**Kick-off: low voltage drawout switchgear lineup**

Plants with one incoming transformer need to distribute 480 V, three-phase, 60 Hz power and service each breaker without a long outage. We will build an indoor lineup with one main breaker and one tie breaker, 3200 A each, and two feeder breakers of 1600 A. Two places stay free for later feeders. We plan 120 lineups a year, in the middle of the market on price.

**Site**
- Space for the lineup, doors shut: 2400 mm long, 1800 mm deep, 2700 mm high, handles included.
- Floor limit: 3600 kg.
- Clean, dry and ventilated; IP20. No fans or filters.

**Electrical**
- Fault current 65 kA; 2200 V for 60 s; bus temperature rise at most 65 K.
- Overcurrent trips need no outside supply.
- The main must close from its control switch onto a dead bus, without a battery.

**Operators**
- A breaker is disconnected with its door shut. A closed breaker must not move.
- With a breaker out, no live part is within a finger's reach.
- Hand force on any operating handle: 250 N at most.
- Front doors open at least 90°.
- Drawn out, a breaker's lifting points stand at least 100 mm in front of the door line, for a hoist.

**Fixed interfaces**
- Cable lugs: NEMA pads, 14.3 mm holes at 44.45 mm.
- Tie bus to a future lineup on the left: bar ends 100 mm high, four 13.5 mm holes, 20 and 60 mm from the end, 50 mm apart in height.
- Panel meter 96 × 96 (cut-out 92), 22 mm control devices, 1/2 in floor anchors, and the customer's 1/2 in square crank.

**Means**
We have machining, sheet metal, welding, coating and busbar shops. Outside firms supply castings, forgings, plastics, rubber, extrusions, springs, gears, insulation, electronics and plating.

**Design reasoning**

## What sizes the lineup

Three cases govern: 3200 A continuously without fans, the first peak of a 65 kA fault (2.2 × 65 = 143 kA), and the push needed to engage a 3200 A breaker. The length allowed decides how the breakers are grouped.

## Four breakers in 2400 mm

| Question | Chosen | Alternative | Why it loses |
|---|---|---|---|
| Grouping | Two 762 mm sections with a large breaker each; one 559 mm section with four feeder places | One section per breaker | 2 × 762 + 2 × 559 = 2642 mm: too long |
| Moving a breaker | Screw, nut and forks | Hand lever | 4.8 kN at entry against 250 N takes a 19:1 lever: 1.2 m of hand travel for 64 mm, through a shut door |
| Main contacts | Two blades gripping a stud | One butt contact | Fault current forces it apart with several kN |
| Closing | Charged spring | Direct handle | Speed would depend on the operator |

Breakers sit in front, bus in the middle and cables behind. A steel wall at 720 mm and a glass-polyester wall at 1000 mm divide them. Posts with holes at 25.4 mm let rails and doors share one grid: four feeder places of 21 holes, or three large doors of 21, 35 and 28.

The mass budget is 3175 kg: frames and covers 1500, bus 600, breakers 550, the rest doors, cells and control. That favours 4 mm side sheets stiffened by folded posts.

## Copper for load and fault

The main bus is 100 × 30 mm: 1.1 A/mm², or 1.5 across two bolt holes. Main load bars and stabs are 100 × 20 mm, notched 8 mm to lock into their insulation: 3200/(92 × 20) = 1.7 A/mm², or 2.2 across two lug holes. Feeder bars are half as thick for half the current.

Bars stand on edge at 125 mm pitch. At 143 kA, neighbours push with 2×10⁻⁷ × 143 000²/0.125 = 33 kN/m. Over the longest span, about 0.67 m, wL²/10 gives 1.5 kN m and some 37 MPa at the bolt holes. Risers 50 mm wide are tied by two insulating combs.

Air enters low slots, rises through slotted shelves and leaves through roof and trough.

## Racking behind a shut door

Each large cluster's screw presses with 1300 N. By its levers, 35/85 of this, or 535 N, reaches each side of the stab. Six clusters have twelve faces, so sliding takes 12 × 535 × 0.3 = 1.9 kN. Spreading the fingers on their 20° lead-ins takes more for a few millimetres: up to 12 × 535 × 0.75 = 4.8 kN. An M16 × 2 screw in a bronze nut provides this, holds itself, and takes the customer's crank. It turns a cross shaft whose two forks pull on pins in the cell, so the breaker stays square.

Travel is 64 mm, with Test at 50. A cam on the cross shaft keeps the breaker trip-free between Connected and Test. On large breakers a finger blocks the crank while the contacts are closed. On feeders the port's shutter opens only with the trip button pressed. Past Test, a striker on the rails releases both latches, so the closing spring is discharged before the breaker leaves.

Rails then extend 400 mm for large breakers and 470 mm for feeders. A blind falls across the stab hood's windows.

## Contacts that hold, then let go

Each pole has two CuCr1Zr blades. At 143 kA each carries 71.5 kA. Main blades lie 32 mm apart between centres. Thin bars would draw together with 32 kN/m; blades some 90 mm wide keep about 0.6 of this. Over 80 mm of free length that is 0.8 kN at each end, against 0.4 kN that part the contact spots. Tungsten-copper arcing contacts make first and part last, below a stack of 26 splitter plates.

A cam closes the poles through a folding link, and a prop then holds them. Tripping frees the link's guide lever, whatever the cam is doing. The spring gives about 60 J: 1.2 kN mean over 50 mm. Main and tie charge by motor, feeders by four handle strokes. At 250 mm radius and 140° a stroke, the mean hand force is 60/2.44 = 25 N.

## Power for tripping and closing

Three sensors feed each trip unit. Its 10 mF store at 24 V holds 2.9 J; one trip pulse takes 24 × 2.5 × 0.02 = 1.2 J. Fused taps ahead of the main breaker feed the control transformer, so the main can close onto a dead bus.

## Making 120 a year

Flat steel needs no dedicated tools if it is laser-cut and folded. Only shapes that sheet and bar cannot give get moulds.

| Pieces | Material | Process, and what it asks |
|---|---|---|
| Frame sheets, doors, covers | DC01, mostly 2 to 5 mm | Laser and bend; relieved corners; powder coat |
| Drawout rails, cell plates, breaker frames | S235, mostly 4 to 6 mm | Laser and bend; zinc or powder coat |
| Bus, risers, load bars | ETP copper | Sawn, drilled, notched; silver on most |
| Stab insulators, bus walls, supports | GPO-3 | Routed; windows with relieved corners |
| Stab hoods | Polycarbonate | Cut and folded |
| Blades, finger combs | CuCr1Zr | Milled and slit, silver-plated |
| Cam, prop, pawls | 16MnCr5 | Milled, case-hardened |
| Crossbars, drive links | G10 | Turned; milled |
| Escutcheons, arc chutes | BMC | Hot pressing; draft and even walls |
| Pole bases | Epoxy | Cast round six studs |
| Charging handle | A356 | Investment cast |

Bought: motors, trip units, coils, current sensors, transformers, lugs, instruments, latches, track rollers and fasteners.

## Order of assembly

1. Weld and coat each section; bolt the sections together.
2. Fit stab insulators, risers, braces and bus; then load bars from the front, bus walls, lugs, ground and neutral.
3. Fit control parts, then the stab hoods and blinds.
4. Build each breaker on the bench, add rails and cell sides, and slide the unit in.
5. Hang rails and doors from the floor up, wire the doors, fit end covers, test.

## Check against the brief

| Target | Verdict |
|---|---|
| 2400 × 1800 × 2700 mm | Met: 2114 × 1600 × 2441 over handles and screw heads |
| 3600 kg | Met on the budget of 3175 kg; to be weighed |
| 3200 and 1600 A, 65 K, no fans | To be tested |
| 65 kA; 2200 V; IP20 and finger reach | To be tested |
| Trips without supply; main closes on dead bus | Met by the circuits; to be proved in service tests |
| Door shut while racking; closed breaker blocked | Met as drawn: the crank enters through the shut front, past the finger of a large breaker or the trip-locked shutter of a feeder |
| 250 N by hand | To be tested; peak estimated at 150 N |
| Doors 90° | Met: 106° at the tightest door |
| Lifting points 100 mm out | Met: 144 mm large, 194 mm feeder |
| Two later feeders | Missed as a bolt-on job: places and tapped risers exist, but the cell wall and bus wall must be cut, and the doors with their welded blank plates exchanged. Before delivery both walls must get the openings of all four places, shut by bolted covers, the neutral bus must move clear of the lowest place's load bars, and the spare places must get feeder doors with screwed-on blank plates. The two present feeders' cables must leave through the roof, as they now drop where the later ones' lugs would sit. Below the bus, the 50 × 30 mm risers would carry up to 3200 A, or 2.1 A/mm²: they must grow, or pass the heating test so loaded |
| Fixed interfaces | Met in size for lugs, tie bar ends, meter, anchors (16 mm holes) and crank (12.6 mm square). Missed for the lamps: their 16 mm holes must become 22.5 mm, for 22 mm devices. The 20 A rotary switches need 45 mm holes, which the customer must accept |
| Mid-market price; 120 a year | Not costed; parts, moulds and shop hours must be reckoned for 120 a year before release |

Weak spots, all still open:
- Main and tie bus bars are only 25 mm apart, and that is also the path over their support plates. The NEC asks for 51 mm over a surface at 480 V, so the bars must be sleeved from the start, with removable caps on the tie bus's splice ends, whatever the voltage test shows; the support windows grow to suit, and the heating test is run with sleeves on.
- The short travel leaves 20 mm between fingers and stabs at Test, and 34 mm at Disconnect. The NEC asks for 25 mm through air between phases, and this gap should have no less, so Test must move back by 6 mm, with cams, striker and secondary strips to suit.
- Hooks of the closing and opening springs are estimated at 1050 and 1100 MPa; their fatigue must be worked out, and their life needs a test. If either falls short, the wire must be thicker.
- Drawn out, a breaker's tail is still in its cell, so the hoist must lift it a little and bring it forward. Hanging there it can swing or catch a hand, so two-stage rails must first carry it clear of the cell; their sag and the pull on the floor anchors have to be worked out. The model that follows has neither these rails nor the sleeves nor the changes for later feeders, lamps and Test, and all of these hold up its release.

design.py (build123d, millimetres) builds the pieces and their assembly, and ends with product, the parts list, where each made piece names the folder of its shop programs. Its other words: bodies: what moves as one, the first standing still; joins: how the copies of a body hold; joints: a tree, each at 0 in the pose drawn; stops: copies that meet at the end of a range; loops: pins that close a linkage; couples: gears, screws, belts and cables; followers: pushed along until they touch; springs: their two ends; order: each copy with the way it comes from, and how far; show: about six seconds of the product at work; stands: false if it is held, hung or bolted down; mounted: what a wall, door or bench holds; yearly: how many are made in a year; spec: the ratings, loads, sizes and flows of such a product; drives: what moves each axis; tools: tool points with their payload; harnesses: wires and cables with their ends, holds and runs, cut to length. Part 1 of 8:

FILE: design.py
"""Low voltage drawout switchgear, 480 V, 3200 A: tie section, main section and feeder section."""
import math
from collections import defaultdict
from contextlib import contextmanager, nullcontext
from types import SimpleNamespace

from build123d import *
from build123d.topology import SkipClean


def polar(centre, radius, angle):
    return (centre[0] + radius * math.cos(math.radians(angle)), centre[1] + radius * math.sin(math.radians(angle)))


def swung(point, centre, angle):
    arm = (point[0] - centre[0], point[1] - centre[1])
    return polar(centre, math.hypot(*arm), math.degrees(math.atan2(arm[1], arm[0])) + angle)


# ---------------------------------------------------------------- sizes: enclosure
WIDE, NARROW, HEIGHT = 762, 559, 2337
DEPTH = 1524  # from door face to door face
TIE_X, MAIN_X, FEEDER_X, LENGTH = WIDE / 2, 1.5 * WIDE, 2 * WIDE + NARROW / 2, 2 * WIDE + NARROW
HOLE_PITCH, FIRST_RAIL = 25.4, 99  # heights are counted in post holes from the lowest front rail
LOWEST_HOLE, HIGHEST_HOLE, FASCIA_HOLE = -3, 87, 86
WIDE_RAILS, NARROW_RAILS = (0, 21, 56, 84), (0, 21, 42, 63, 84)
FRAME_T, PANEL_T, POST_T, TRIM_T = 4, 3, 2.5, 2
M3, M4, M5, M6, M8, M10, M12 = 3, 4, 5, 6, 8, 10, 12  # tapped holes
PILOT, SMALL_PILOT = 5, 3.3  # for tapping screws 6.3 and 4.2 in plastics
POST_W, POST_LEG, FRONT_POST_LEG, POST_LIP, POST_L, POST_HOLE, MIDDLE_HOLE = 25, 40, 72, 16, 2324, 5, 42
POST_SIDE_ROWS = (13, 62)  # their holes lie half way between those of the face
MAIN_CELLS, FEEDER_CELLS = (21,), (63, 42)  # the rail below each breaker
LONG_CLIP_HOLE, LONG_CLIP_DROP, HASP_HOLES = 25.5, 4, (9.5, 12.5)  # above that rail
CLIP_H, CLIP_T = 40, 2
POST_Y, SIDE_Y = 30, 35
POST_IN, SCREW_IN = FRAME_T + POST_W, FRAME_T + POST_W / 2  # from the section's edge
CELL_WALL_Y, CELL_WALL_T, BUS_WALL_Y, BUS_WALL_T = 720, 5, 1000, 12
BUS_WALL_HOLES = (6, 78)
SILL_H, SILL_W, SILL_T, SILL_Y = 76, 50, 6, (110, 1394)
ANCHOR_D, ANCHOR_IN, ANCHOR_Y, ANCHOR_SOCKET, ANCHOR_ACCESS = 16, 100, 30, 28, 36  # for 1/2 in floor anchors and, in the top ties, lifting eyes
JOINING_SCREWS = [(150, 2150), (150, 400), (1350, 1900), (1350, 400)]
RAIL_H, RAIL_SLOT, RAIL_SLOT_PITCH = 40, (26, 3), 6.1
WIDE_RAIL_SLOTS = [(-240, 3), (-202, 3), (-173, 24), (33, 19), (190, 3), (228, 3)]  # first slot, count
NARROW_RAIL_SLOTS = [(-146.5, 16), (-43, 3), (31, 3), (55, 16)]
WIDE_RAIL_HOLES, NARROW_RAIL_HOLES = (-338, -254, 254, 338), (-240, -154)
FASCIA_H, KICK_H = 83, 78
SHELF_LIP, SHELF_HOLES, CEILING_Y, CEILING_SCREWS = 18, [(2.5, 60), (27.5, 60)], 177, [(x, y) for x in (-237, 237) for y in (48, 83)]
SHELF_ROW = {WIDE: [(x, 146) for x in (-300, -200, 0, 200, 300)], NARROW: [(side * x, y) for side in (-1, 1) for x, y in ((208, 160), (197, 151))]}
WIDE_VENTS, NARROW_VENTS = (32, 3, 9), (17, 4, 13)  # in the shelves: columns, rows, length
VENT_SLOT, VENT_COLUMNS, VENT_ROWS, VENT_ROW_PITCH, VENT_Z = (19, 6.5), 28, 8, 13.5, 170
TROUGH_Y, TROUGH_H, TROUGH_VENT_Z, TROUGH_COLUMNS = 185, 101, 60, 26
TROUGH_D, TROUGH_LIP = 500, 22
END_D, END_Y, END_PANELS = 22, 10, 4
END_SCREW_Y, END_TAB_Y, END_TAB_W, END_TAB_L = (250, 1274), (400, 1124), 40, 7

# ---------------------------------------------------------------- sizes: doors and instruments
DOOR_D, DOOR_HINGE_D, DOOR_SIDE_GAP, DOOR_GAP, DOOR_PLAY, DOOR_TILT = 24, 16, 4, 2, 0.5, 1
DOOR_SWING, SHORT_DOOR_SWING, END_DOOR_SWING, FREE_DOOR_SWING = 112, 106, 121, 199  # until it meets the next latch, the next rail, a flat panel, or its own post
PIVOT_IN, PIVOT_Y, PIVOT_D, PIVOT_BOSS, PIVOT_PEGS = 17, 13, 6, 8, (-30, -55)
LATCH_IN, LATCH_Y, LATCH_LIFT, LATCH_ROD_D, LATCH_ROD_END, KEEPER_W = 21, 14, 12, 6, 14, 13
LATCH_W, LATCH_H = 9, 80  # its neck in the door
REAR_SCREW_HOLES, TRIM_SCREW_THREAD = (6, 42, 78), 9  # the rear doors are screwed shut
WINDOW_W, WINDOW_H, WINDOW_R = 232, 362, 22
BLANK_W, BLANK_H, BLANK_Z = 270, 386, 260
NAME_PLATE = SimpleNamespace(w=104, h=25, x=82, drop=66)  # from the section's left edge and the rail above
LARGE_NAME_PLATE = SimpleNamespace(w=128, h=35, x=94, drop=80)
NOTICE, NOTICE_SPOT, MAIN_NOTICE_SPOT = (76, 64), (78, 114), (94, 132)
PORT_D, SHUTTER_TRAVEL, SHUTTER_OFFSET, SHUTTER_PINS, SHUTTER_LUG = 42, 36, 38, (-11, 44), (8, 7.5)  # lug: width, height
SWITCH_Z, SELECTOR_X, SWITCH_HOLE, SWITCH_SCREWS = 163, 188, 45, [(-25, 25), (25, 25)]
LAMP_X, LAMP_Z, LAMP_HOLE = 32, 253, 16
METER_AT, METER_PLATE, METER_SCREW, METER, METER_CUTOUT = (-188, 526), 176, 73, 96, 92  # DIN 43700 meter 96
DISPLAY_AT, KEY_AT, KEY_HOLE = (0, 526), (0, 422), 22.5  # IEC 60947-5-1 22 mm device
RELAY_AT, RELAY_W, RELAY_H, RELAY_CUTOUT, RELAY_SCREWS = (195, 449), 168, 262, (140, 220), [(-73, 120), (73, -120)]
RELAY_WINDOW = (112, 184)
CONTROL_Y, CONTROL_Z, CONTROL_H = 450, 1880, 560
TRANSFORMER_AT, FUSE_AT, TERMINAL_AT = [(-230, -150), (0, -150), (230, -150)], [(-230, 60), (230, 60)], (0, 150)
VOLTAGE_PITCH, TRANSFORMER_SPAN = TRANSFORMER_AT[1][0] - TRANSFORMER_AT[0][0], 150  # the two voltage transformers share a base
TRANSFORMERS = {"Voltage": ((TRANSFORMER_AT[0][0] + VOLTAGE_PITCH / 2, TRANSFORMER_AT[0][1]), TRANSFORMER_SPAN + VOLTAGE_PITCH), "Control": (TRANSFORMER_AT[2], TRANSFORMER_SPAN)}
DOOR_EARTH_AT, CIRCUIT_EARTH_AT, EARTH_FLANGE, EARTH_PITCH = (270, 170), (-150, 0), 3, 25

# ---------------------------------------------------------------- sizes: breakers
# A breaker's origin is the middle of its window, in the plane of the door's face. Points are (x, z) or (y, z).
MAIN = SimpleNamespace(name="Main", width=WIDE, face=434, pitch=200, bar=20, blade=12, finger=8, chute_top=345, pack_h=120, side=300, channel=110, channel_t=6,
                       mask=(258, 478, -16, 8), trip=(-21, -98), close=(-21, -132), flags=[(-16.5, 98), (16.5, 98)], flag_arms=(106, 84), flag_y=(48.5, 54),
                       plate_holes=(1.5, 9.5), clip_holes=(30.5, 31.5), cover_holes=(11.5, 14.5), barrier_holes={"Left": (26.5,), "Right": (13.5, 19.5, 32.5)},
                       plate_z=(-410, -170), barrier_t=4, barrier_top={"Left": 260, "Right": 433}, cover=(215, -166, -15),
                       rack_x=300, rack_z=172, fork_x=338, tail_x=295, base_x=294, base_bolts=(279, (-140, 320)), rail_travel=400)  # 3200 A, charged by motor
FEEDER = SimpleNamespace(name="Feeder", width=NARROW, face=258, pitch=120, bar=10, blade=8, finger=5, chute_top=238, pack_h=70, side=207, channel=100, channel_t=4,
                         mask=(252, 454, 1, 15), trip=(-52, -90), close=(21, -70), flags=[(-46, 23), (-46, -42)], flag_arms=(23, -20), flag_y=(79.5, 78),
                         plate_holes=(4.5, 7.5), clip_holes=(16.5, 17.5), cover_holes=(9.5, 12.5), barrier_holes={"Left": (19.5,), "Right": (14.5, 16.5)},
                         plate_z=(-232, -56), barrier_t=3, barrier_top={"Left": 253, "Right": 253}, cover=(250, -52, 90),
                         rack_x=-31, rack_z=-132, fork_x=207.5, tail_x=197, base_x=196, base_bolts=(183, (-70, 45)), rail_travel=470)  # 1600 A, charged by hand
MASK_Y, MASK_LIP, MASK_T, MASK_HOLE_Z = 7, 8, 1.5, (168, 184)
MASK_SPRING_T, MASK_SPRING_X, MASK_SPRING_Z, MASK_SPRING_TIP, MASK_PRELOAD = 1, (92, 110), (148, 174), -35, 12  # the preload is an angle
FACE_W, FACE_TOP, FACE_BOTTOM, RIM_W, RIM_H, FACE_BACK = 174, 173, -172, 188, 358, 75
FACE_T, SKIRT_T, FACE_DRAFT = 3, 2.4, 0.6
MAIN_FACE_Y, MAIN_RECESS_Y, MAIN_LEDGE, FEEDER_FACE_Y, FEEDER_RECESS_Y = -55, 35, 62, 3, 72
MAIN_FACE_SCREWS, MAIN_RECESS_SCREWS = [(-73, -148), (73, -148)], [(x, z) for x in (-72, 72) for z in (73, 156)]
FEEDER_FACE_SCREWS = [(-75, 161), (75, 161), (68, -164)]
LOCK_TAB_AT, RESET_AT, POSITION_RIBS = (-55, -98), (-53, -131), (-120, -135)
LOCK_BAR_T, LOCK_BAR_H, LOCK_BAR_TONGUE, LOCK_BAR_PULL, LOCK_TAB_NECK = 3, 18, 12, 18, 8
LOCK_NOSE_Z, LOCK_RISER_Y, LOCK_FINGER_X, LOCK_TRIP = (88, 100), (175, 191), (-78, -60, -43), 7  # the last 7 of the pull trip the breaker
CHANNEL_Y, CROSS_BAR_Y, CROSS_BAR_T, CROSS_BAR_Z = 80, 120, 5, (-91, -45)
FEEDER_SIDE_Z, FEEDER_SIDE_T, HANGER_T, HANGER_BOLTS, HANGER_PINS = (-91, 66), 5, 5, [(160, -72), (465, -72)], [(170, -182), (460, -182)]
FEEDER_FRONT_FLANGE, FEEDER_REAR_FLANGE, TRIP_UNIT_LUG_X, TRIP_UNIT_LUG_Z = 24, 39, -152, (110, 200)
MAIN_SIDE_T, TOP_BEAM_Z, LOW_BEAM_X, LOW_BEAM_Z, MAIN_FOOT_Z = 5, (359, 374, 412), MAIN.channel - 2.3, (-187, -110), -261
FEEDER_LIFTING_HOLE = (340, 40)
LOW_BEAM_Y, LEFT_BEAM_HOLES, RIGHT_BEAM_HOLES = (81, 86), [(-263, -127), (-197, -117), (-195, -139), (-174, -139)], [(192, -118)]
SPLICE_SCREWS, BEAM_SCREWS = [(x, z) for x in (-82, 82) for z in (377, 339, 313)], [(-281, 387), (281, 387)]
TIE_ROD_AT, TIE_ROD_D, FOOT_BOLTS = (110, 159), 14, [(258, 150), (258, 450)]
ACCESSORY_Y, ACCESSORY_Z = 160, 243
TRIP_UNIT, MAIN_TRIP_UNIT_AT, FEEDER_TRIP_UNIT_AT = (98, 58, 165), (205, 160, 261), (-154, 198, 161)
TRIP_UNIT_SCREEN = (60, 13, [(0, 20)])
TRIP_UNIT_SCREWS = [(-35, -18), (-10, -18)]
AUX_AT, BELL_AT, CONTROL_RELAY_AT, SHUNT_TRIP_AT = (-214, 236), (-168, 80), (-160, -100), (-238, -112)
ACTUATOR_AT = (-77, -120)  # the trip unit's own coil
BELL_PLUG_X, CONTROL_RELAY_SCREWS = 11, [(-20, -25), (20, -25)]
AUX_SHAFT_Y, AUX_ARM, AUX_ARM_X = -30, 48, 82  # from the switch's seat
AUX_PIN, AUX_PIN_X = (ACCESSORY_Y + AUX_SHAFT_Y, AUX_AT[1] - AUX_ARM), AUX_AT[0] + AUX_ARM_X
FLAG_PIVOT_Y, FLAG_T, FLAG_W, FLAG_RAMP_W, FLAG_SWING, FLAG_FLAT = 213, 2, 14, 24, 7, 4

# mechanism
PLATE_X, PLATE_T, SPRING_PLATE_X, MECHANISM_Y = 26, 5, -143, 125
FLAG_X = (-PLATE_X - PLATE_T - 0.25 - FLAG_T, -PLATE_X - PLATE_T - 0.25)
MECHANISM_BOLTS = [(-88, -62), (-44, -62)]
STRAP_Z, STRAP_H, STRAP_JOGGLE, STRAP_BOLT_X = -23, 30, 15, 60
STRAP_BOLTS = [(side * STRAP_BOLT_X, STRAP_Z) for side in (-1, 1)]
CAM_AT, CAM_HIGH, CAM_LOW, ROLLER_D, CHARGED = (245, -35), 67, 16.5, 24, 198
CAM_SHAFT_D, CAM_FLATS, RATCHET_SHAFT_D, RATCHET_FLATS, CRANK_R, CAM_X, CAM_T, FLAG_FLAT_X = 25, 20, 20, 16, 25, 5, 8, (-42, -30)
CAM_BORE, RATCHET_BORE = CAM_SHAFT_D - 0.08, (RATCHET_SHAFT_D, RATCHET_FLATS + 0.1)  # the cam is pressed on; the ratchet slides on, up to a shoulder
LINK_CHEEKS, GUIDE_ROLLER_X, CAM_ROLLER_X = [(-16, -6.8), (13.8, 19.5)], (-6.5, 3.4), (3.6, 13.5)  # the drive link's fork holds the roller pin at both ends
ROLLER_PIN_D, ROLLER_PIN_HEAD, ROLLER_PIN_NECK, ROLLER_BORE = 12.04, -25.4, (1, 11.4), 12.1  # neck: width, diameter
KNEE_AT = polar(CAM_AT, CAM_HIGH + ROLLER_D / 2, 60)
LEVER_AT, LEVER_X, LEVER_W, LEVER_EYE, LEVER_SWING, LINK_SWING = (275, 120), (-6, 2), 26, (192, 100), 19.5, 21
LATCH_AT, LATCH_X, LATCH_EYE, PROP_EYE = (150, 10), (-17.5, -9.5), (150, 40), (150, 120)
LATCH_ROLLER_D, LATCH_BITE, LATCH_BIAS = 16, 1.2, 0.5  # the roller lies in front of the latch's shaft, so that the load draws the hook in
LATCH_ROLLER_AT, HOOK_Z = (LATCH_AT[0] - LATCH_BIAS, LEVER_AT[1]), LEVER_AT[1] + LATCH_ROLLER_D / 2
DOG_X, DOG_HUB, DOG_FILLET = (20.5, 25.5), 32, 1  # its hub keeps the cam against the shaft's shoulder
DOG_R, PROP_SLANT = 34, 8  # the prop's end is square to its arm, and lifts clear without turning the cam back
DOG_TIP = polar(CAM_AT, DOG_R, 90)
HOLD_X, HOLD_HUB_X, HOLD_HUB, HOLD_RING, HOLD_BORE, HOLD_SWING = LEVER_X, (0.3 - PLATE_X, CAM_X - 0.3), 33, 36, 25.1, 15  # the hold-in prop turns freely on the cam shaft
HOLD_R, HOLD_TOP, HOLD_TAIL_W, HOLD_EYE = CAM_HIGH - 0.3, (46, 63), 14, (148, CAM_AT[1] - 3.5)
TRIP_BAR_T, TRIP_ARM_X, TRIP_ARM_EYE, TRIP_ARM_W, MAIN_TRIP_ARM_X = 6, 1, (162, -88), 16, -262
DISCHARGE_LEG_Y, DISCHARGE_LEG_Z, DISCHARGE_LEG_LEAD = (215, 229), -190, 6  # trip bar and close latch each reach down to the cell's striker
LATCH_SEAT, LATCH_JOURNAL, PILLAR_D, PILLAR_THREAD, BAR_BOLT = 14, 10, 20, 18, (131.5, -54)
LEVER_STOP_R = 55
PILLARS = [(245, 215), polar(LEVER_AT, LEVER_STOP_R, 180 - LEVER_SWING - math.degrees(math.asin((LEVER_W + PILLAR_D) / 2 / LEVER_STOP_R)))]  # they carry the springs; one stops the guide lever
CLOSING_SPRING_X, OPENING_SPRING_X, PILLAR_GROOVE, CROSSBAR_GROOVE, GROOVE_W = -182.5, -62, 16, 30, 7  # their hooks are bent to the size of the grooves that they lie in
CLOSING_COILS, OPENING_COILS, RESET_COILS, PROP_COILS, HOLD_COILS, PAWL_COILS = (36, 6.5), (30, 6), (10, 1.2), (8, 1), (8, 0.8), (5, 0.5)  # outside, wire
BUTTON_D, BUTTON_NECK, BUTTON_TRAVEL, PADDLE_Y, TRIP_BAR_Z = 24, 5, 8, 139, (-108, -84)
CLOSE_PADDLE_Z = (MAIN.close[1] - 10, MAIN.close[1] + 10)
RATCHET_R, RATCHET_ROOT, RATCHET_TEETH, RATCHET_PHASE, RATCHET_X, RATCHET_T = 48, 38, 8, 77, 36.5, 10
CIRCLIP_X, CIRCLIP_GROOVE, CIRCLIP_SLOT, CIRCLIP_T = RATCHET_X + RATCHET_T, 19, 1.3, 1.2  # DIN 471 20
PAWL_L, PAWL_W, HOLDING_PAWL_AT, HOLDING_PAWL_ANGLE, DRIVING_PAWL_AT, DRIVING_PAWL_ANGLE = 50, 13, (239, -111), 60.6, (184, 30), 309.3
PAWL_BORE, PAWL_SEAT, PAWL_TAIL, HOLDING_SPRING_LUG, DRIVING_SPRING_TAB = 14, 10, 18, (258, -157), (139, 36)
PAWL_SHANK, PAWL_RIVET = 4, 12.5  # the pawl's pin is riveted into a countersink, hard against its shoulder
RATCHET_PITCH, TOOTH_UNDERCUT, IDLE_TOOTH, OVER_TRAVEL = 360 / RATCHET_TEETH, 3, 6, 13  # each stroke turns the cam so far past its tooth
HANDLE_Z, HANDLE_Y, HANDLE_L, HANDLE_T, HANDLE_SWING, HANDLE_CRANK = 143, -72, 284, 18, 140, 29
HANDLE_PIN = polar((0, HANDLE_Z), HANDLE_CRANK, 180 - HANDLE_SWING / 2)
HANDLE_CRANK_Y, HANDLE_CRANK_T, HANDLE_STOP_R, HANDLE_STOP_W, YOKE_PIN_L = 104, 6, 55, 30, 14
YOKE_STROKE, YOKE_GUIDES = 2 * (HANDLE_PIN[1] - HANDLE_Z), [(160, 60), (160, 140)]
MOTOR_X, MOTOR_Y, MOTOR_BOLTS, MOTOR_PLATE_BOLTS = 203, 190, [(175, -70), (280, -70)], [(172, -130), (172, -168)]
CUT_OFF_X, CUT_OFF_Y, CUT_OFF_Z = (170, MOTOR_X - 6), (122, 176), (-12, 39)
FEELER_AT, FEELER_X, FEELER_T, FEELER_FLAT, FEELER_FLAT_X = (215, -33), (180, 186), 4, 3, (177, 189)

# poles
BAR_H, UPPER_STUD, LOWER_STUD, BASE_Y, BASE_T, BASE_BOTTOM, COLLAR_Y, STUD_END = 100, 80, -70, 500, 25, -160, 557, 608
RIB_D, RIB_Z = 25, (-145, 80)
ARM_AT, CROSSBAR_AT, CROSSBAR_D, CROSSBAR_SEAT, CROSSBAR_PORT, ARM_SWING = (455, LOWER_STUD), (430, 25), 35.9, 36, 40, 14
CROSSBAR_HEAD, CROSSBAR_END, CROSSBAR_PLAY, CROSSBAR_CLIP = 39, 7, 0.5, (34, 1.85, 1.75)  # DIN 471 36: groove, slot, thickness
LINK_L, LINK_ANGLE = math.dist(KNEE_AT, CROSSBAR_AT), math.degrees(math.atan2(CROSSBAR_AT[1] - KNEE_AT[1], CROSSBAR_AT[0] - KNEE_AT[0]))
LINK_W, LINK_PLAY, LINK_SLOT, LINK_FORK = 28, 0.4, 52, 78  # the slot and the fork end so far from the roller pin
STUD_NOSE, NOSE_Z, NOSE_BEVEL = 460, (60, UPPER_STUD + BAR_H / 2), (3, 1)  # bevel: along, across
BLADE_BOLTS, BLADE_FINGERS, BLADE_FINGER_Z, BLADE_FINGER_ROOT, BLADE_WIPE, BLADE_TOP = [ARM_AT, (461, 34)], 5, (62, NOSE_Z[1]), 416, 3.3, 152  # the wipe is an angle
CONTACT_Y, CONTACT_Z, CONTACT_PIN, CONTACT_LEFT, CONTACT_ARM_T, CONTACT_BACK = 462, (146, 160), (486, 100), -7, 8, 482
CONTACT_COILS, CONTACT_SPRING_Z, CONTACT_SPRING_L, CONTACT_POCKET = (16, 2.6), 151, 50, 17
SPRING_SEAT = CONTACT_BACK + CONTACT_SPRING_L
CHUTE_Y, CHUTE_Z, CHUTE_W, CHUTE_WALL, CHUTE_BACK, CHUTE_DRAFT, CHUTE_SCREW = 336, 114, 84, 7, 20, 0.6, 32  # the screw lies so far under the top
CHUTE_GATE_W, CHUTE_GATE_Z, CHUTE_VENT, CHUTE_VENTS, CHUTE_VENT_PITCH, CHUTE_BOSS = 42, 180, (52, 5), 11, 11, 13
SPLITTER_Y, SPLITTER_Z, SPLITTERS, SPLITTER_T, SPLITTER_GAP, SPLITTER_SPACER_W = 348, 156, 26, 2, 3, 8
TRIP_COIL_AT, TRIP_COIL_SCREWS = (SPRING_PLATE_X + 14, CHANNEL_Y + 6, -120), [(44, 0), (44, -18)]
COIL_W, COIL_L, COIL_H, PLUNGER_D, PLUNGER_Z, PLUNGER_SEAT, PLUNGER_GAP = 28, 51, 54, 8, 17, 14, 0.5
CLOSING_COIL_AT = (10, MAIN.close[1] - PLUNGER_Z)
FINGER_T, FINGER_ROOT, FINGER_END, FINGER_SCREW_Y, FINGERS, FINGER_SLIT = 8, 606, 660, 596, 8, 2.5
FINGER_BRIDGE, FINGER_RELIEF, FINGER_HOLLOW = (565, 643), 0.6, 2.4
FINGER_STRIP = [(0, COLLAR_Y + 0.2), (FINGER_T, COLLAR_Y + 0.2), (FINGER_T, FINGER_END), (4, FINGER_END), (0, FINGER_END - 11)]
BLADE_SHOULDER, FINGER_SHOULDER, CONTACT_SHOULDER = {"Main": 40, "Feeder": 25}, {"Main": 40, "Feeder": 30}, 15  # lengths that set the disc springs
SECONDARY_X, SECONDARY_Z = 60, 290

# racking gear and rails
RACK_SHAFT_Y, RACK_ARM, FORK_ARM, FORK_IN, FORK_OUT, RACK_PITCH, RACK_OFFSET = 320, 38, 40, -10, 55, 2, 17.5
RACK_SWING = FORK_OUT - FORK_IN
NUT_TRAVEL = 2 * RACK_ARM * math.tan(math.radians(RACK_SWING / 2))
RACK_TURNS = 360 * NUT_TRAVEL / RACK_PITCH
NUT_L, NUT_Y = 30, RACK_SHAFT_Y - NUT_TRAVEL / 2
RACK_FRONT, RACK_REAR, RACK_BOLT_Y = 95, NUT_Y + NUT_TRAVEL + NUT_L / 2, (150, 255)
RACK_PIN_Y, RACK_PIN_D = RACK_SHAFT_Y + FORK_ARM * math.tan(math.radians(FORK_IN)), 16
TEST_TRAVEL, RACK_TRAVEL, CELL_PLATE_T = 50, 64, 5
WHEEL_D, WHEEL_W, RUNNER_D, TRACK_TOP, TRACK_HORN, RAIL_PLAY = 52, 11, 26, 21, 34, 1
FEEDER_RAIL_X, FEEDER_RAIL_Z, FEEDER_RAIL_H, FEEDER_WHEELS = 224, -197, 60.5, (85, 205)
RAIL_TONGUE_H, RAIL_TONGUE_L, RAIL_TONGUE_LEAD = 36, 38, (32, 10)  # lead: along, up
TRACK_BOLTS = [(82, 0), (490, -14.5), (FEEDER_WHEELS[1] + (WHEEL_D + M8) / 2 + FEEDER.rail_travel, 0)]  # the last stops the rail at a wheel
RAIL_TIE_Y, RAIL_TIE_Z = (475, 717), -27
CELL_TAB_Z, CELL_TAB_H = 200, 40  # the cell plates below and the barriers above rest in slots of the cell wall
CELL_FRONT, CELL_REAR, BARRIER_Y, COVER_T, COVER_LAP = 33, CELL_WALL_Y - 2, 80, 2, 12
MAIN_RAIL_X, MAIN_RAIL_Z, MAIN_RAIL_H, MAIN_STOP_Y, CARRIAGE_Y = 346.5, -315, 60.5 + RAIL_PLAY, 619.5, 120
MAIN_WHEELS = (149, MAIN_STOP_Y - WHEEL_D / 2)
HOLD_DOWN_AT = (285, MAIN_RAIL_Z + MAIN_RAIL_H + RAIL_PLAY + RUNNER_D / 2)
MAIN_RUNNERS = [*((y, MAIN_RAIL_Z - RUNNER_D / 2) for y in (85, 350, 642)), HOLD_DOWN_AT]  # the load has passed the second before the rail leaves the third
RAIL_LUG_Y, RAIL_LUG_H = HOLD_DOWN_AT[0] + RUNNER_D / 2 + MAIN.rail_travel, 22
TRAY_X, TRAY_T, TRAY_Y, TRAY_GRIP_H, TRAY_SCREWS = 325, 3, 26, 22, [(x, y) for x in (-293, 293) for y in (86, 645)]
TRAY_HOLES, GRIP_HOLES = [(x, y) for x in (-245, 245) for y in (100, 145, 190)], [(x, 41) for x in (-280, 280)]
TRAY_END, TRAY_EAR_X, TRAY_EAR_H = 660, 332.5, 32
STRIKER_X, STRIKER_T, STRIKER_PUSH, STRIKER_Z, STRIKER_LEAD = (-22, 30), 4, 12, -176, (14, 17)  # lead: forward, up
STRIKER_Y = DISCHARGE_LEG_Y[0] - RACK_TRAVEL + STRIKER_PUSH - STRIKER_T / 2
STRIKE_AT, STRIKE_PLATE, STRIKE_STUDS = (117, 41), (48, 28, 1.5), [(-14, 0), (14, 0)]
RACK_SHAFT_D, FORK_BORE, RACK_FLATS, RACK_SCREW_D, RACK_SQUARE = 20, 19.97, 14, 18, 12.6  # for a 1/2 in square drive
FEEL_R, FEEL_D, FEEL_ELBOW, FEEL_ANGLE = 45, 10, 72, {"Main": 137, "Feeder": 54}  # where the trip bar's arm feels the position cam, from the racking shaft
LOBE_R, LOBE_ANGLES, LOBE_T, LOBE_HUB = (40, 50), (5, 19, 39, 53), 10, 40  # the lobe's foot and top, as the shaft turns from Connected to Test
LOBE_BORE, SET_SCREW_ANGLE, SET_SCREW_FLAT = RACK_SHAFT_D + 0.1, FEEL_ANGLE["Main"] + 180, 1

# a feeder cell's padlock gear
CELL_X = NARROW / 2 - POST_IN
HASP_T, HASP_Y, HASP_Z, HASP_TIP, EYE_Z, EYE_H, EYE_CHAMFER = 5, (34, 70), (-52, 70), 209, 5, 54, 15
SHACKLE_HOLE, SHACKLE_HOLES = 9, [(8, 0), (19, 14), (19, -14)]  # from the eye's tip
LOCK_T, LOCK_TRAVEL, LOCK_GRIP_Z, LOCK_LEVER_W, LOCK_LINK, LOCK_PIVOT = 4, 9, 50, 26, (82, -107), (165, -98)
LOCK_DOG_AT, LOCK_DOG_L, LOCK_NOTCH, LOCK_TAIL = (360, -96), 26, (32, 46), 500
LOCK_SLIDE_X = CELL_X - CELL_PLATE_T - LOCK_T - 0.3
LOCK_LEVER_X = LOCK_SLIDE_X - LOCK_T - 0.7

# shutters over the stabs, and the ground contact; both ride on the tails of the breaker's sides
SCREEN_Y, SCREEN_T, BLIND_T, BLIND_TOP, FINGER_WINDOW_H, INSULATOR_T, INSULATOR_SCREW_Z = 612, 3, 4, 96, 110, 20, 38
STANDOFF_D, STANDOFF_NECK, STANDOFF_HEAD, STANDOFF_STUD, STANDOFF_FLATS, KEYHOLE_L = 13, 8, 3, 27, (40, 56, 11), 12
STANDOFF_L, STANDOFF_NECK_L = CELL_WALL_Y - INSULATOR_T - SCREEN_Y - SCREEN_T, SCREEN_T + BLIND_T + 1
TAIL_TOP, TAIL_NECK, TAIL_BOTTOM, TAIL_SOLE, TAIL_KNEE, TAIL_SLOPE = -135, -166, -205, -186, 662, 24
HOOD_Y, HOOD_LAP, HOOD_BOTTOM, HOOD_NOTCH = 696, 16, -140, 11
GROUND_CONTACT_Z, GROUND_CONTACT_SCREW, GROUND_CONTACT_T, GROUND_CONTACT_W, GROUND_CONTACT_L, GROUND_PRELOAD = -188, -36, 3, 50, 80, 2
SHOE_T, SHOE_H, SHOE_Y = 5, 20, (614, 716)

# ---------------------------------------------------------------- sizes: bus
STAB_TIP, STAB_BEVEL, RISER_Y, BUS_Y, BUS_T = 630, (4, 1.5), 810, 880, 30
BAR_NOTCH, LOAD_SHOULDER, LOAD_SHOULDER_Y = 8, 5, (FINGER_END + 4, CELL_WALL_Y - INSULATOR_T)  # they take the thrust of racking
STAB_NOTCH = (CELL_WALL_Y - INSULATOR_T - RISER_Y - 0.2, CELL_WALL_Y - RISER_Y + 0.2, BAR_NOTCH)  # from, to, depth
LOAD_NOTCH = (BUS_WALL_Y - 0.2, BUS_WALL_Y + BUS_WALL_T + 0.2, BAR_NOTCH)
LOAD_ENDS, LUG_T, LOAD_BRACE_T = {"main": 1200, "feeder A": 1260, "feeder B": 1115}, 26, 15  # the upper feeder's cables drop behind the lower one's lugs
BOLT_SPAN, BAR_HOLE = 50, 13.5
MAIN_RISER_X, FEEDER_RISER_X, FEEDER_RISER_W, FEEDER_RISER_L = 100, 55, 50, 1496
RISER_BRACE, RISER_BRACE_NOTCH, RISER_BRACE_DROPS = (350, 55, 30), 20, (50, 250)  # under the stabs of each feeder
SUPPORT_T, TIE_SUPPORT_X, TIE_SUPPORT_H, TIE_SUPPORT_TABS = 12, -225, 430, 260  # the second support of the tie bus, from the middle of its section
BUS_RISE, BUS_PITCH, BUS_END = 357.4, 125, 20
NEMA_PITCH, NEMA_HOLE, NEMA_END = 44.45, 14.3, 22  # NEMA CC 1 four-hole pad
NEUTRAL_Z, NEUTRAL_T, NEUTRAL_POST, NEUTRAL_STUD, GROUND_HOLE = 280, 15, 50, 10, 1
NEUTRAL_Y = BUS_WALL_Y + BUS_WALL_T + NEUTRAL_POST
INCOMING_Y, INCOMING_X, INCOMING_JOGGLE, INCOMING_BOLTS = NEUTRAL_Y + 50, (830, 1700), (1545, 30), (1635, 1675)  # the source's neutral bar; joggle: x, angle
GROUND_PAD, GROUND_BOLTS = (90, 12, 50), (26, 68)  # welded to a post of each section; the bolts stand so far from the post
LINK_X = WIDE + POST_IN + GROUND_BOLTS[1]
RING_T, RING_FOOT_T, RING_SCREW = 30, 4, 81  # of the metering transformers
ACCESS_H, ACCESS_LAP, ACCESS_T = 350, 24, 6  # windows in the bus walls, behind the bolted joints

# ---------------------------------------------------------------- sizes: wiring
TIE_HOLE, TIE_SPAN, GROMMET_HOLE, TERMINAL_WAYS, TERMINAL_PITCH = 5.5, 14, 38, 24, 14.5
SENSOR_LEAD_Y, SENSOR_PLUG_Z, REMOTE_PLUG_Z = 541, -32, 25
FEEDER_SIDE_TIES, CHANNEL_TIE_Y, CHANNEL_TIES, CHANNEL_FOOT_TIES = (210, 370), 108, (262, 0, -120), (-70, 70)
BASE_TOP_TIES, MAIN_ARM_TIES, MAIN_SIDE_TIES = [(-70, 328), (-252, 328)], [(440, 378), (170, 380)], [(200, -176), (440, -176)]
SHELF_GROMMET, CELL_TIE_Z, METERING_TIES = (140, 690), 1470, [(-150, 1435), (50, 1435)]
TAP_Y, TAP_L, TAP_AT, TAP_TIES, PAN_TAP_TIE = 760, 56, (135, 2085), [(135, 1620), (135, 1980)], 175
PHASE_TIES, FAR_PHASE_TIE, NEUTRAL_WIRE_AT = [(k * MAIN.pitch + 100, 1290) for k in (-1, 0, 1)], (0, 1480), (330, 400)
NEUTRAL_TIES = [(NEUTRAL_WIRE_AT[0], z) for z in (460, 800, 1150)]
PAN_RISER_TIES, PAN_FOOT_TIES = [(115, -190), (115, -35)], [(-170, -260), (-55, -260)]
PAN_LOWER_TIES, PAN_UPPER_TIES = [(x, 50) for x in (75, -5, -90)], [(x, 255) for x in (-85, 5, 95, 300)]
TROUGH_TIES, WINDING_Y, WINDING_Z = [(x, 324) for x in (200, -240, 120)], 400, [CONTROL_Z + TRANSFORMER_AT[0][1] + z for z in (-72.5, 72.5)]
WIRE_BAR_X, WIRE_BAR_Z, WIRE_BAR_RISE, WIRE_BAR_TIES, WIRE_BAR_EARTH = (-230, 310), 300, 15, (270, 150, 70, -120), -200
RELAY_FORK, HINGE_TIE_HOLE, HINGE_LOOP = 110, 78, 330


def level(hole):
    return FIRST_RAIL + hole * HOLE_PITCH


MAIN_Z, FEEDER_Z = level(MAIN_CELLS[0]) + MAIN.face, [level(n) + FEEDER.face for n in FEEDER_CELLS]
BUS_Z = [MAIN_Z + UPPER_STUD + BUS_RISE + k * BUS_PITCH for k in (2, 1, 0)]  # phases A, B, C
TIE_BUS_Z = [MAIN_Z + LOWER_STUD - BUS_RISE - k * BUS_PITCH for k in (0, 1, 2)]
SUPPORT_SCREW, END_COVER_SCREWS = 222, [(y, z) for y in (800, 1170) for z in (360, 1700)]
GROUND_SCREW_X = [k * WIDE + POST_IN + x for k in range(3) for x in GROUND_BOLTS]
NEUTRAL_POST_X, NEUTRAL_RING_SCREW = (TIE_X, FEEDER_X), [(INCOMING_Y + NEUTRAL_T / 2, NEUTRAL_Z + RING_SCREW)]

# ---------------------------------------------------------------- features
# Each runs along one axis from a to b; its points are given in the two other coordinates, in the order x, y, z.
CUT = Mode.SUBTRACT
WAYS = {"x": (1, 0, 0), "y": (0, 1, 0), "z": (0, 0, 1)}


def across(axis, at):
    return {"x": Plane.YZ.offset(at), "y": Plane.XZ.offset(-at), "z": Plane.XY.offset(at)}[axis]


def push(sketch, axis, amount, mode):
    with SkipClean() if mode == CUT and len(sketch.faces()) > 8 else nullcontext():  # a field of slots leaves no faces to merge
        extrude(sketch, amount, dir=WAYS[axis], mode=mode)


def prism(axis, a, b, corners, mode=Mode.ADD):
    """An extruded outline; a third number rounds that corner."""
    points = [c[:2] for c in corners]
    if sum(p[0] * q[1] - p[1] * q[0] for p, q in zip(points, points[1:] + points[:1])) < 0:
        points.reverse()
    with BuildSketch(across(axis, a)) as outline:
        Polygon(*points, align=None)
        for u, v, radius in (c for c in corners if len(c) == 3):
            fillet(outline.vertices().sort_by_distance((u, v, 0))[0], radius)
    push(outline.sketch, axis, b - a, mode)


def block(x0, x1, y0, y1, z0, z1, mode=Mode.ADD):
    prism("z", z0, z1, [(x0, y0), (x1, y0), (x1, y1), (x0, y1)], mode)


def pads(axis, a, b, w, h, spots=((0, 0),), r=0, mode=Mode.ADD):
    with BuildSketch(across(axis, a)) as outline:
        with Locations(*spots):
            RectangleRounded(w, h, r) if r else Rectangle(w, h)
    push(outline.sketch, axis, b - a, mode)


def rounds(axis, a, b, d, spots=((0, 0),), mode=Mode.ADD):
    with BuildSketch(across(axis, a)) as outline:
        with Locations(*spots):
            Circle(d / 2)
    push(outline.sketch, axis, b - a, mode)


def holes(axis, a, b, d, spots=((0, 0),)):
    rounds(axis, a, b, d, spots, CUT)


def slots(axis, a, b, length, width, spots, angle=0, mode=CUT):
    with BuildSketch(across(axis, a)) as outline:
        with Locations(*spots):
            SlotOverall(length, width, rotation=angle)
    push(outline.sketch, axis, b - a, mode)


def link(axis, a, b, width, p, q, mode=Mode.ADD):
    """A bar or slot with round ends about the points p and q."""
    middle, angle = ((p[0] + q[0]) / 2, (p[1] + q[1]) / 2), math.degrees(math.atan2(q[1] - p[1], q[0] - p[0]))
    slots(axis, a, b, math.dist(p, q) + width, width, [middle], angle, mode)


def hexagon(axis, a, b, flats, spot=(0, 0), mode=Mode.ADD):
    prism(axis, a, b, [polar(spot, flats / math.sqrt(3), 60 * k) for k in range(6)], mode)


def drafted(a, b, w, h, r, spots=((0, 0),), mode=Mode.ADD):
    """A moulded pad or pocket along y, which narrows from a to b; round if r is half its width."""
    with BuildSketch(across("y", a)) as outline:
        with Locations(*spots):
            Circle(r) if w == 2 * r else RectangleRounded(w, h, r)
    extrude(outline.sketch, abs(b - a), dir=(0, math.copysign(1, b - a), 0), taper=FACE_DRAFT, mode=mode)


def bosses(a, b, d, spots, mode=Mode.ADD):
    drafted(a, b, d, d, d / 2, spots, mode)


def flats(a, b, width):
    """Two flats on a shaft along x."""
    pads("x", a, b, 10, 40, grid((0, 0), 2, 1, width + 10, 0), mode=CUT)


def flatted_bore(a, b, d, width):
    with BuildSketch(across("x", a)) as outline:
        Circle(d / 2)
        Rectangle(width, 2 * d, mode=Mode.INTERSECT)
    push(outline.sketch, "x", b - a, CUT)


def blend(piece, radius):
    """Rounds the inside corners of an outline that is milled along x."""
    fillet([edge for edge in piece.part.edges().filter_by(Axis.X) if edge.is_interior], radius)


def bend_radius(t):
    return t if t < 6 else 1.25 * t if t < 12 else 1.6 * t


def folded(axis, a, b, t, path, radius=None):
    """Sheet of thickness t, bent along the middle line path."""
    points, left, right = [Vector(*p) for p in path], [], []
    ways = [(q - p).normalized() for p, q in zip(points, points[1:])]
    for point, before, after in zip(points, ways[:1] + ways, ways + ways[-1:]):
        shift = Vector(-(before + after).Y, (before + after).X) * (t / 2 / (1 + before.dot(after)))
        turn, inner = before.cross(after).Z, radius or bend_radius(t)
        radii = ((), ()) if abs(turn) < 1e-6 else ((inner,), (inner + t,)) if turn > 0 else ((inner + t,), (inner,))
        left.append(((point + shift).X, (point + shift).Y, *radii[0]))
        right.append(((point - shift).X, (point - shift).Y, *radii[1]))
    prism(axis, a, b, left + right[::-1])


def turned(profile):
    """A body of revolution about z; profile: (radius, z) from one end of the axis to the other."""
    with BuildSketch(Plane.XZ) as outline:
        Polygon((0, profile[0][1]), *profile, (0, profile[-1][1]), align=None)
    revolve(outline.sketch, Axis.Z)


def countersinks(y, spots):
    """For ISO 10642 M8, in a face that looks to the front."""
    with Locations(*[Location((x, y, z), (-90, 0, 0)) for x, z in spots]):
        Cone(8.96, 4, 4.96, align=(Align.CENTER, Align.CENTER, Align.MIN), mode=CUT)
    holes("y", y, y + 6, 9, spots)


def grid(centre, columns, rows, column_pitch, row_pitch):
    return [(centre[0] + (i - (columns - 1) / 2) * column_pitch, centre[1] + (k - (rows - 1) / 2) * row_pitch) for i in range(columns) for k in range(rows)]


def shifted(spots, by):
    return [(u + by[0], v + by[1]) for u, v in spots]


def bridges(level_runs=(), upright_runs=()):
    """Pairs of holes for cable ties."""
    return [hole for spot in level_runs for hole in grid(spot, 1, 2, 0, TIE_SPAN)] + [hole for spot in upright_runs for hole in grid(spot, 2, 1, TIE_SPAN, 0)]


def poles(size):
    return (-size.pitch, 0, size.pitch)


# ---------------------------------------------------------------- frame and covers
def end_screws():
    return [(y, (k + 0.5) * HEIGHT / END_PANELS) for k in range(END_PANELS) for y in END_SCREW_Y]


def support_screws(z):
    return [(BUS_Y + BUS_T / 2, z + side * SUPPORT_SCREW) for side in (-1, 1)]


def side_sheet(tapped, clear):
    with BuildPart() as sheet:
        block(0, FRAME_T, SIDE_Y, DEPTH - SIDE_Y, 0, HEIGHT - FRAME_T)
        pads("x", 0, FRAME_T, 80, 410, [(BUS_Y + BUS_T / 2, z) for z in (BUS_Z[1], TIE_BUS_Z[1])], 8, CUT)  # bus windows
        pads("x", 0, FRAME_T, 154, 260, [(BUS_WALL_Y + 75, 220)], 4, CUT)  # for the neutral and ground bus
        holes("x", 0, FRAME_T, M6, tapped)
        holes("x", 0, FRAME_T, 7, clear)
    return sheet.part


def make_left_side_sheet():
    with BuildPart() as sheet:
        add(side_sheet(support_screws(BUS_Z[1]) + support_screws(TIE_BUS_Z[1]), JOINING_SCREWS + NEUTRAL_RING_SCREW))
        holes("x", 0, FRAME_T, M4, END_COVER_SCREWS)
    return sheet.part


def make_right_side_sheet():
    tabs = [(y, k * HEIGHT / END_PANELS + 0.5 + FRAME_T / 2) for k in range(1, END_PANELS) for y in END_TAB_Y]
    with BuildPart() as sheet:
        add(side_sheet(JOINING_SCREWS + NEUTRAL_RING_SCREW + end_screws(), support_screws(BUS_Z[1]) + support_screws(TIE_BUS_Z[1])))
        pads("x", 0, FRAME_T, END_TAB_W + 1, FRAME_T, tabs, mode=CUT)  # the end panels stand in these
        pads("x", 0, FRAME_T, END_TAB_W + 1, 2 * FRAME_T + 1, [(y, 0) for y in END_TAB_Y], mode=CUT)
    return sheet.part


def post_row(axis, a, b, offset, used):
    """A row of holes, tapped where the post takes a screw, whichever end is up."""
    count = HIGHEST_HOLE - LOWEST_HOLE + (axis == "y")
    steps, taps = [k - (count - 1) / 2 for k in range(count)], {abs(n - MIDDLE_HOLE) for n in used}
    with BuildSketch(across(axis, a)) as row:
        with Locations(*[(offset, k * HOLE_PITCH) for k in steps if abs(k) not in taps]):
            Circle(POST_HOLE / 2)
        with Locations(*[(offset, k * HOLE_PITCH) for k in steps if abs(k) in taps]):
            Circle(M6 / 2)
    push(row.sketch, axis, b - a, CUT)


def post_section(leg):
    t = POST_T
    folded("z", -POST_L / 2, POST_L / 2, t, [(-t / 2, POST_LIP), (-t / 2, t / 2), (t / 2 - POST_W, t / 2), (t / 2 - POST_W, leg)])


def make_front_post():
    cells = [(size, cell) for size, rails in ((MAIN, MAIN_CELLS), (FEEDER, FEEDER_CELLS)) for cell in rails]
    long_clips, hasps = [cell + LONG_CLIP_HOLE for cell in MAIN_CELLS], [cell + n for cell in FEEDER_CELLS for n in HASP_HOLES]
    first = [cell + n for size, cell in cells for n in (*size.plate_holes, *size.clip_holes)] + long_clips + hasps
    second = [cell + n for size, cell in cells for n in (*size.cover_holes, *size.barrier_holes["Left"], *size.barrier_holes["Right"])] + long_clips
    with BuildPart() as post:
        post_section(FRONT_POST_LEG)
        post_row("y", 0, POST_T, -POST_W / 2, (*WIDE_RAILS, *NARROW_RAILS, LOWEST_HOLE, FASCIA_HOLE))
        for offset, used in zip(POST_SIDE_ROWS, (first, second)):
            post_row("x", -POST_W, POST_T - POST_W, offset, used)
    return post.part


def make_post():  # carries the bus wall or the rear rails
    with BuildPart() as post:
        post_section(POST_LEG)
        post_row("y", 0, POST_T, -POST_W / 2, (*BUS_WALL_HOLES, *REAR_SCREW_HOLES))
    return post.part


def anchor_spots(width):
    return grid((0, ANCHOR_Y), 2, 1, width - 2 * ANCHOR_IN, 0)


def sill(width):
    """A socket passes its upper flange; turned over, it is a top tie"""
    half = width / 2 - FRAME_T
    with BuildPart() as channel:
        block(-half, half, 0, SILL_W, 0, SILL_H)
        block(-half, half, SILL_T, SILL_W, SILL_T, SILL_H - SILL_T, CUT)
        holes("z", 0, SILL_T, ANCHOR_D, anchor_spots(width))
        holes("z", SILL_H - SILL_T, SILL_H, ANCHOR_SOCKET, anchor_spots(width))
    return channel.part


def shelf(width, columns, rows, slot_l, floor=False):
    half, t = width / 2 - POST_IN - PANEL_T / 2, PANEL_T
    anchors = shifted(anchor_spots(width), (0, SILL_Y[0])) if floor else []
    vents = [spot for spot in grid((0, 100), columns, rows, (width - 160) / (columns - 1), 14) if all(math.dist(spot, anchor) > ANCHOR_ACCESS for anchor in anchors)]
    with BuildPart() as pan:
        folded("y", POST_Y + 1, CELL_WALL_Y, t, [(-half, -SHELF_LIP), (-half, -t / 2), (half, -t / 2), (half, -SHELF_LIP)])
        pads("z", -t, 0, slot_l, 7, vents, mode=CUT)
        pads("z", -t, 0, 14, 7, grid((0, 360), 17, 6, 24, 24), mode=CUT)
        holes("z", -t, 0, 6, SHELF_HOLES + SHELF_ROW[width] * (not floor))
        if floor:
            holes("z", -t, 0, ANCHOR_ACCESS, anchors)  # drill and socket reach the front anchors through these
        elif width == WIDE:
            holes("z", -t, 0, GROMMET_HOLE, [SHELF_GROMMET])
        else:
            holes("z", -t, 0, M6, CEILING_SCREWS)
    return pan.part


def ceiling(width):
    """Under a feeder's shelf it is screwed up, lip against lip; the others are welded to the posts"""
    half, t, lip = width / 2 - POST_IN - PANEL_T / 2, PANEL_T, RAIL_H - SHELF_LIP
    with BuildPart() as pan:
        folded("y", POST_Y + 1, CEILING_Y, t, [(-half, lip), (-half, t / 2), (half, t / 2), (half, lip)])
        holes("z", 0, t, 6, SHELF_HOLES)
        if width == NARROW:
            holes("z", 0, t, 7, CEILING_SCREWS)
    return pan.part


def insulator_screws(size, z):
    return grid((0, z), 2, 1, 2 * size.pitch + 120, 0)


def shutter_posts(size):
    return insulator_screws(size, UPPER_STUD + INSULATOR_SCREW_Z) + insulator_screws(size, LOWER_STUD - INSULATOR_SCREW_Z)


def ground_x(size):
    """The face that the ground contact rubs: a feeder's plated hanger, or the copper shoe on a painted side."""
    return size.tail_x - SHOE_T * (size is MAIN)


def ground_screw(size):
    return [(ground_x(size) + GROUND_CONTACT_SCREW, GROUND_CONTACT_Z)]


def socket_screws(size, z):
    return grid((SECONDARY_X, z + SECONDARY_Z + 50), 2, 1, 40, 0)

def cell_wall(size, cells):
    half = size.width / 2 - FRAME_T
    with BuildPart() as wall:
        block(-half, half, 0, CELL_WALL_T, 3, HEIGHT - 8)
        for z in cells:
            pads("y", 0, CELL_WALL_T, 2 * size.pitch + 90, UPPER_STUD - LOWER_STUD + 170, [(0, z + (UPPER_STUD + LOWER_STUD) / 2)], 10, CUT)
            pads("y", 0, CELL_WALL_T, CELL_PLATE_T + 0.4, CELL_TAB_H + 0.4, grid((0, z), 2, 2, size.width - 2 * POST_IN - CELL_PLATE_T, 2 * CELL_TAB_Z), mode=CUT)
            pads("y", 0, CELL_WALL_T, 11, 36, [(side * (size.tail_x + HANGER_T / 2), z + TAIL_SOLE + 14) for side in (-1, 1)], 2, CUT)  # for the breaker's tails
            holes("y", 0, CELL_WALL_T, M6, shifted(shutter_posts(size), (0, z)))
            holes("y", 0, CELL_WALL_T, M8, shifted(ground_screw(size), (0, z)))
            if size is FEEDER:
                pads("y", 0, CELL_WALL_T, 8, RAIL_TONGUE_H + 0.4, grid((0, z + FEEDER_RAIL_Z + 0.2), 2, 1, 2 * FEEDER_RAIL_X + 4, 0), mode=CUT)  # for the rails' tongues
        if size is MAIN:
            pads("y", 0, CELL_WALL_T, SUPPORT_T + 0.4, CELL_TAB_H + 0.4, grid((TIE_SUPPORT_X, TIE_BUS_Z[1] + 0.2), 1, 2, 0, TIE_SUPPORT_TABS), mode=CUT)
            holes("y", 0, CELL_WALL_T, M6, socket_screws(size, MAIN_Z))
            holes("y", 0, CELL_WALL_T, GROMMET_HOLE, [TAP_AT])
            holes("y", 0, CELL_WALL_T, TIE_HOLE, bridges([*METERING_TIES, FAR_PHASE_TIE], [*TAP_TIES, *PHASE_TIES, *NEUTRAL_TIES, (SHELF_GROMMET[0], CELL_TIE_Z)]))
    return wall.part


def bus_wall_screws(width):
    return [(side * (width / 2 - SCREW_IN), level(n)) for side in (-1, 1) for n in BUS_WALL_HOLES]


def access_window(size):
    """Its middle and its width."""
    return MAIN_RISER_X if size is MAIN else FEEDER_RISER_X, 2 * size.pitch + 44


def access_screws(size, z):
    x, width = access_window(size)
    return grid((x, z), 2, 1, width + ACCESS_LAP, 0)


def access_cover(size):
    x, width = access_window(size)
    with BuildPart() as cover:
        pads("y", 0, ACCESS_T, width + 2 * ACCESS_LAP, ACCESS_H + ACCESS_LAP, [(x, 0)], 6)
        holes("y", 0, ACCESS_T, 7, access_screws(size, 0))
    return cover.part


def bus_wall(size, cells, buses):  # parts the bus from the cables and carries the load bars
    half, (middle, width) = size.width / 2 - 2 * FRAME_T, access_window(size)
    with BuildPart() as wall:
        block(-half, half, 0, BUS_WALL_T, 160, HEIGHT - 100)
        holes("y", 0, BUS_WALL_T, 7, bus_wall_screws(size.width))
        holes("y", 0, BUS_WALL_T, NEUTRAL_STUD, [(0, NEUTRAL_Z)])
        pads("y", 0, BUS_WALL_T, width, ACCESS_H, [(middle, z) for z in buses], 12, CUT)
        holes("y", 0, BUS_WALL_T, M6, [spot for z in buses for spot in access_screws(size, z)])
        for z in cells:
            bar_windows("y", 0, BUS_WALL_T, size.bar, [(x, z + LOWER_STUD + BAR_NOTCH) for x in poles(size)])
        if not cells:
            bar_windows("y", 0, BUS_WALL_T, SUPPORT_T, [(TIE_SUPPORT_X, TIE_BUS_Z[1])])
        elif size is MAIN:
            holes("y", 0, BUS_WALL_T, 12, [NEUTRAL_WIRE_AT])
    return wall.part


def roof(width):
    with BuildPart() as plate:
        block(-width / 2, width / 2, POST_Y, DEPTH - POST_Y, 0, FRAME_T)
        pads("z", 0, FRAME_T, width - 200, 250, [(0, TROUGH_Y + 200)], 20, CUT)  # air and wires go up into the trough
        slots("z", 0, FRAME_T, 100, 6.5, grid((0, 1250), 20, 2, 20, 120), 90)
        holes("z", 0, FRAME_T, ANCHOR_D, [spot for y in SILL_Y for spot in shifted(anchor_spots(width), (0, y))])  # for lifting eyes
    return plate.part


def lid_screws():
    return [(0, 13), (0, TROUGH_D - 13)]


def trough(width, columns, end=0):
    """end: the side at which its floor is folded up to shut the lineup."""
    t, top, half, neck = PANEL_T, TROUGH_H - 1.5 * PANEL_T, width / 2 - 0.5, TROUGH_LIP + 2
    with BuildPart() as duct:
        folded("x", -half, half, t, [(TROUGH_LIP, top), (t / 2, top), (t / 2, t / 2), (TROUGH_D - t / 2, t / 2), (TROUGH_D - t / 2, top), (TROUGH_D - TROUGH_LIP, top)])
        pads("z", 0, t, width - 220, 230, [(0, 200)], 20, CUT)
        holes("z", top - t, top + t, M4, lid_screws())
        if end:
            pads("z", 0, t, 6 * t, TROUGH_D - 4 * t, [(end * half, TROUGH_D / 2)], mode=CUT)
            folded("y", neck, TROUGH_D - neck, t, [(end * (half - 3 * t), t / 2), (end * (half - t / 2), t / 2), (end * (half - t / 2), 4 * t)])
            block(*sorted((end * (half - t), end * half)), 3 * t, TROUGH_D - 3 * t, 3 * t, top - 1.5 * t)
        if columns:
            holes("z", 0, t, TIE_HOLE, TROUGH_TIES)
            slots("y", 0, TROUGH_D, *VENT_SLOT, grid((0, TROUGH_VENT_Z), columns, 3, HOLE_PITCH, VENT_ROW_PITCH))
    return duct.part


def trough_lid(width):
    with BuildPart() as lid:
        block(0.5 - width / 2, width / 2 - 0.5, -2, TROUGH_D + 2, 0, PANEL_T)
        holes("z", 0, PANEL_T, 5, lid_screws())
    return lid.part


def trim_screws(width, z):
    return grid((0, z), 2, 1, width - 2 * SCREW_IN, 0)
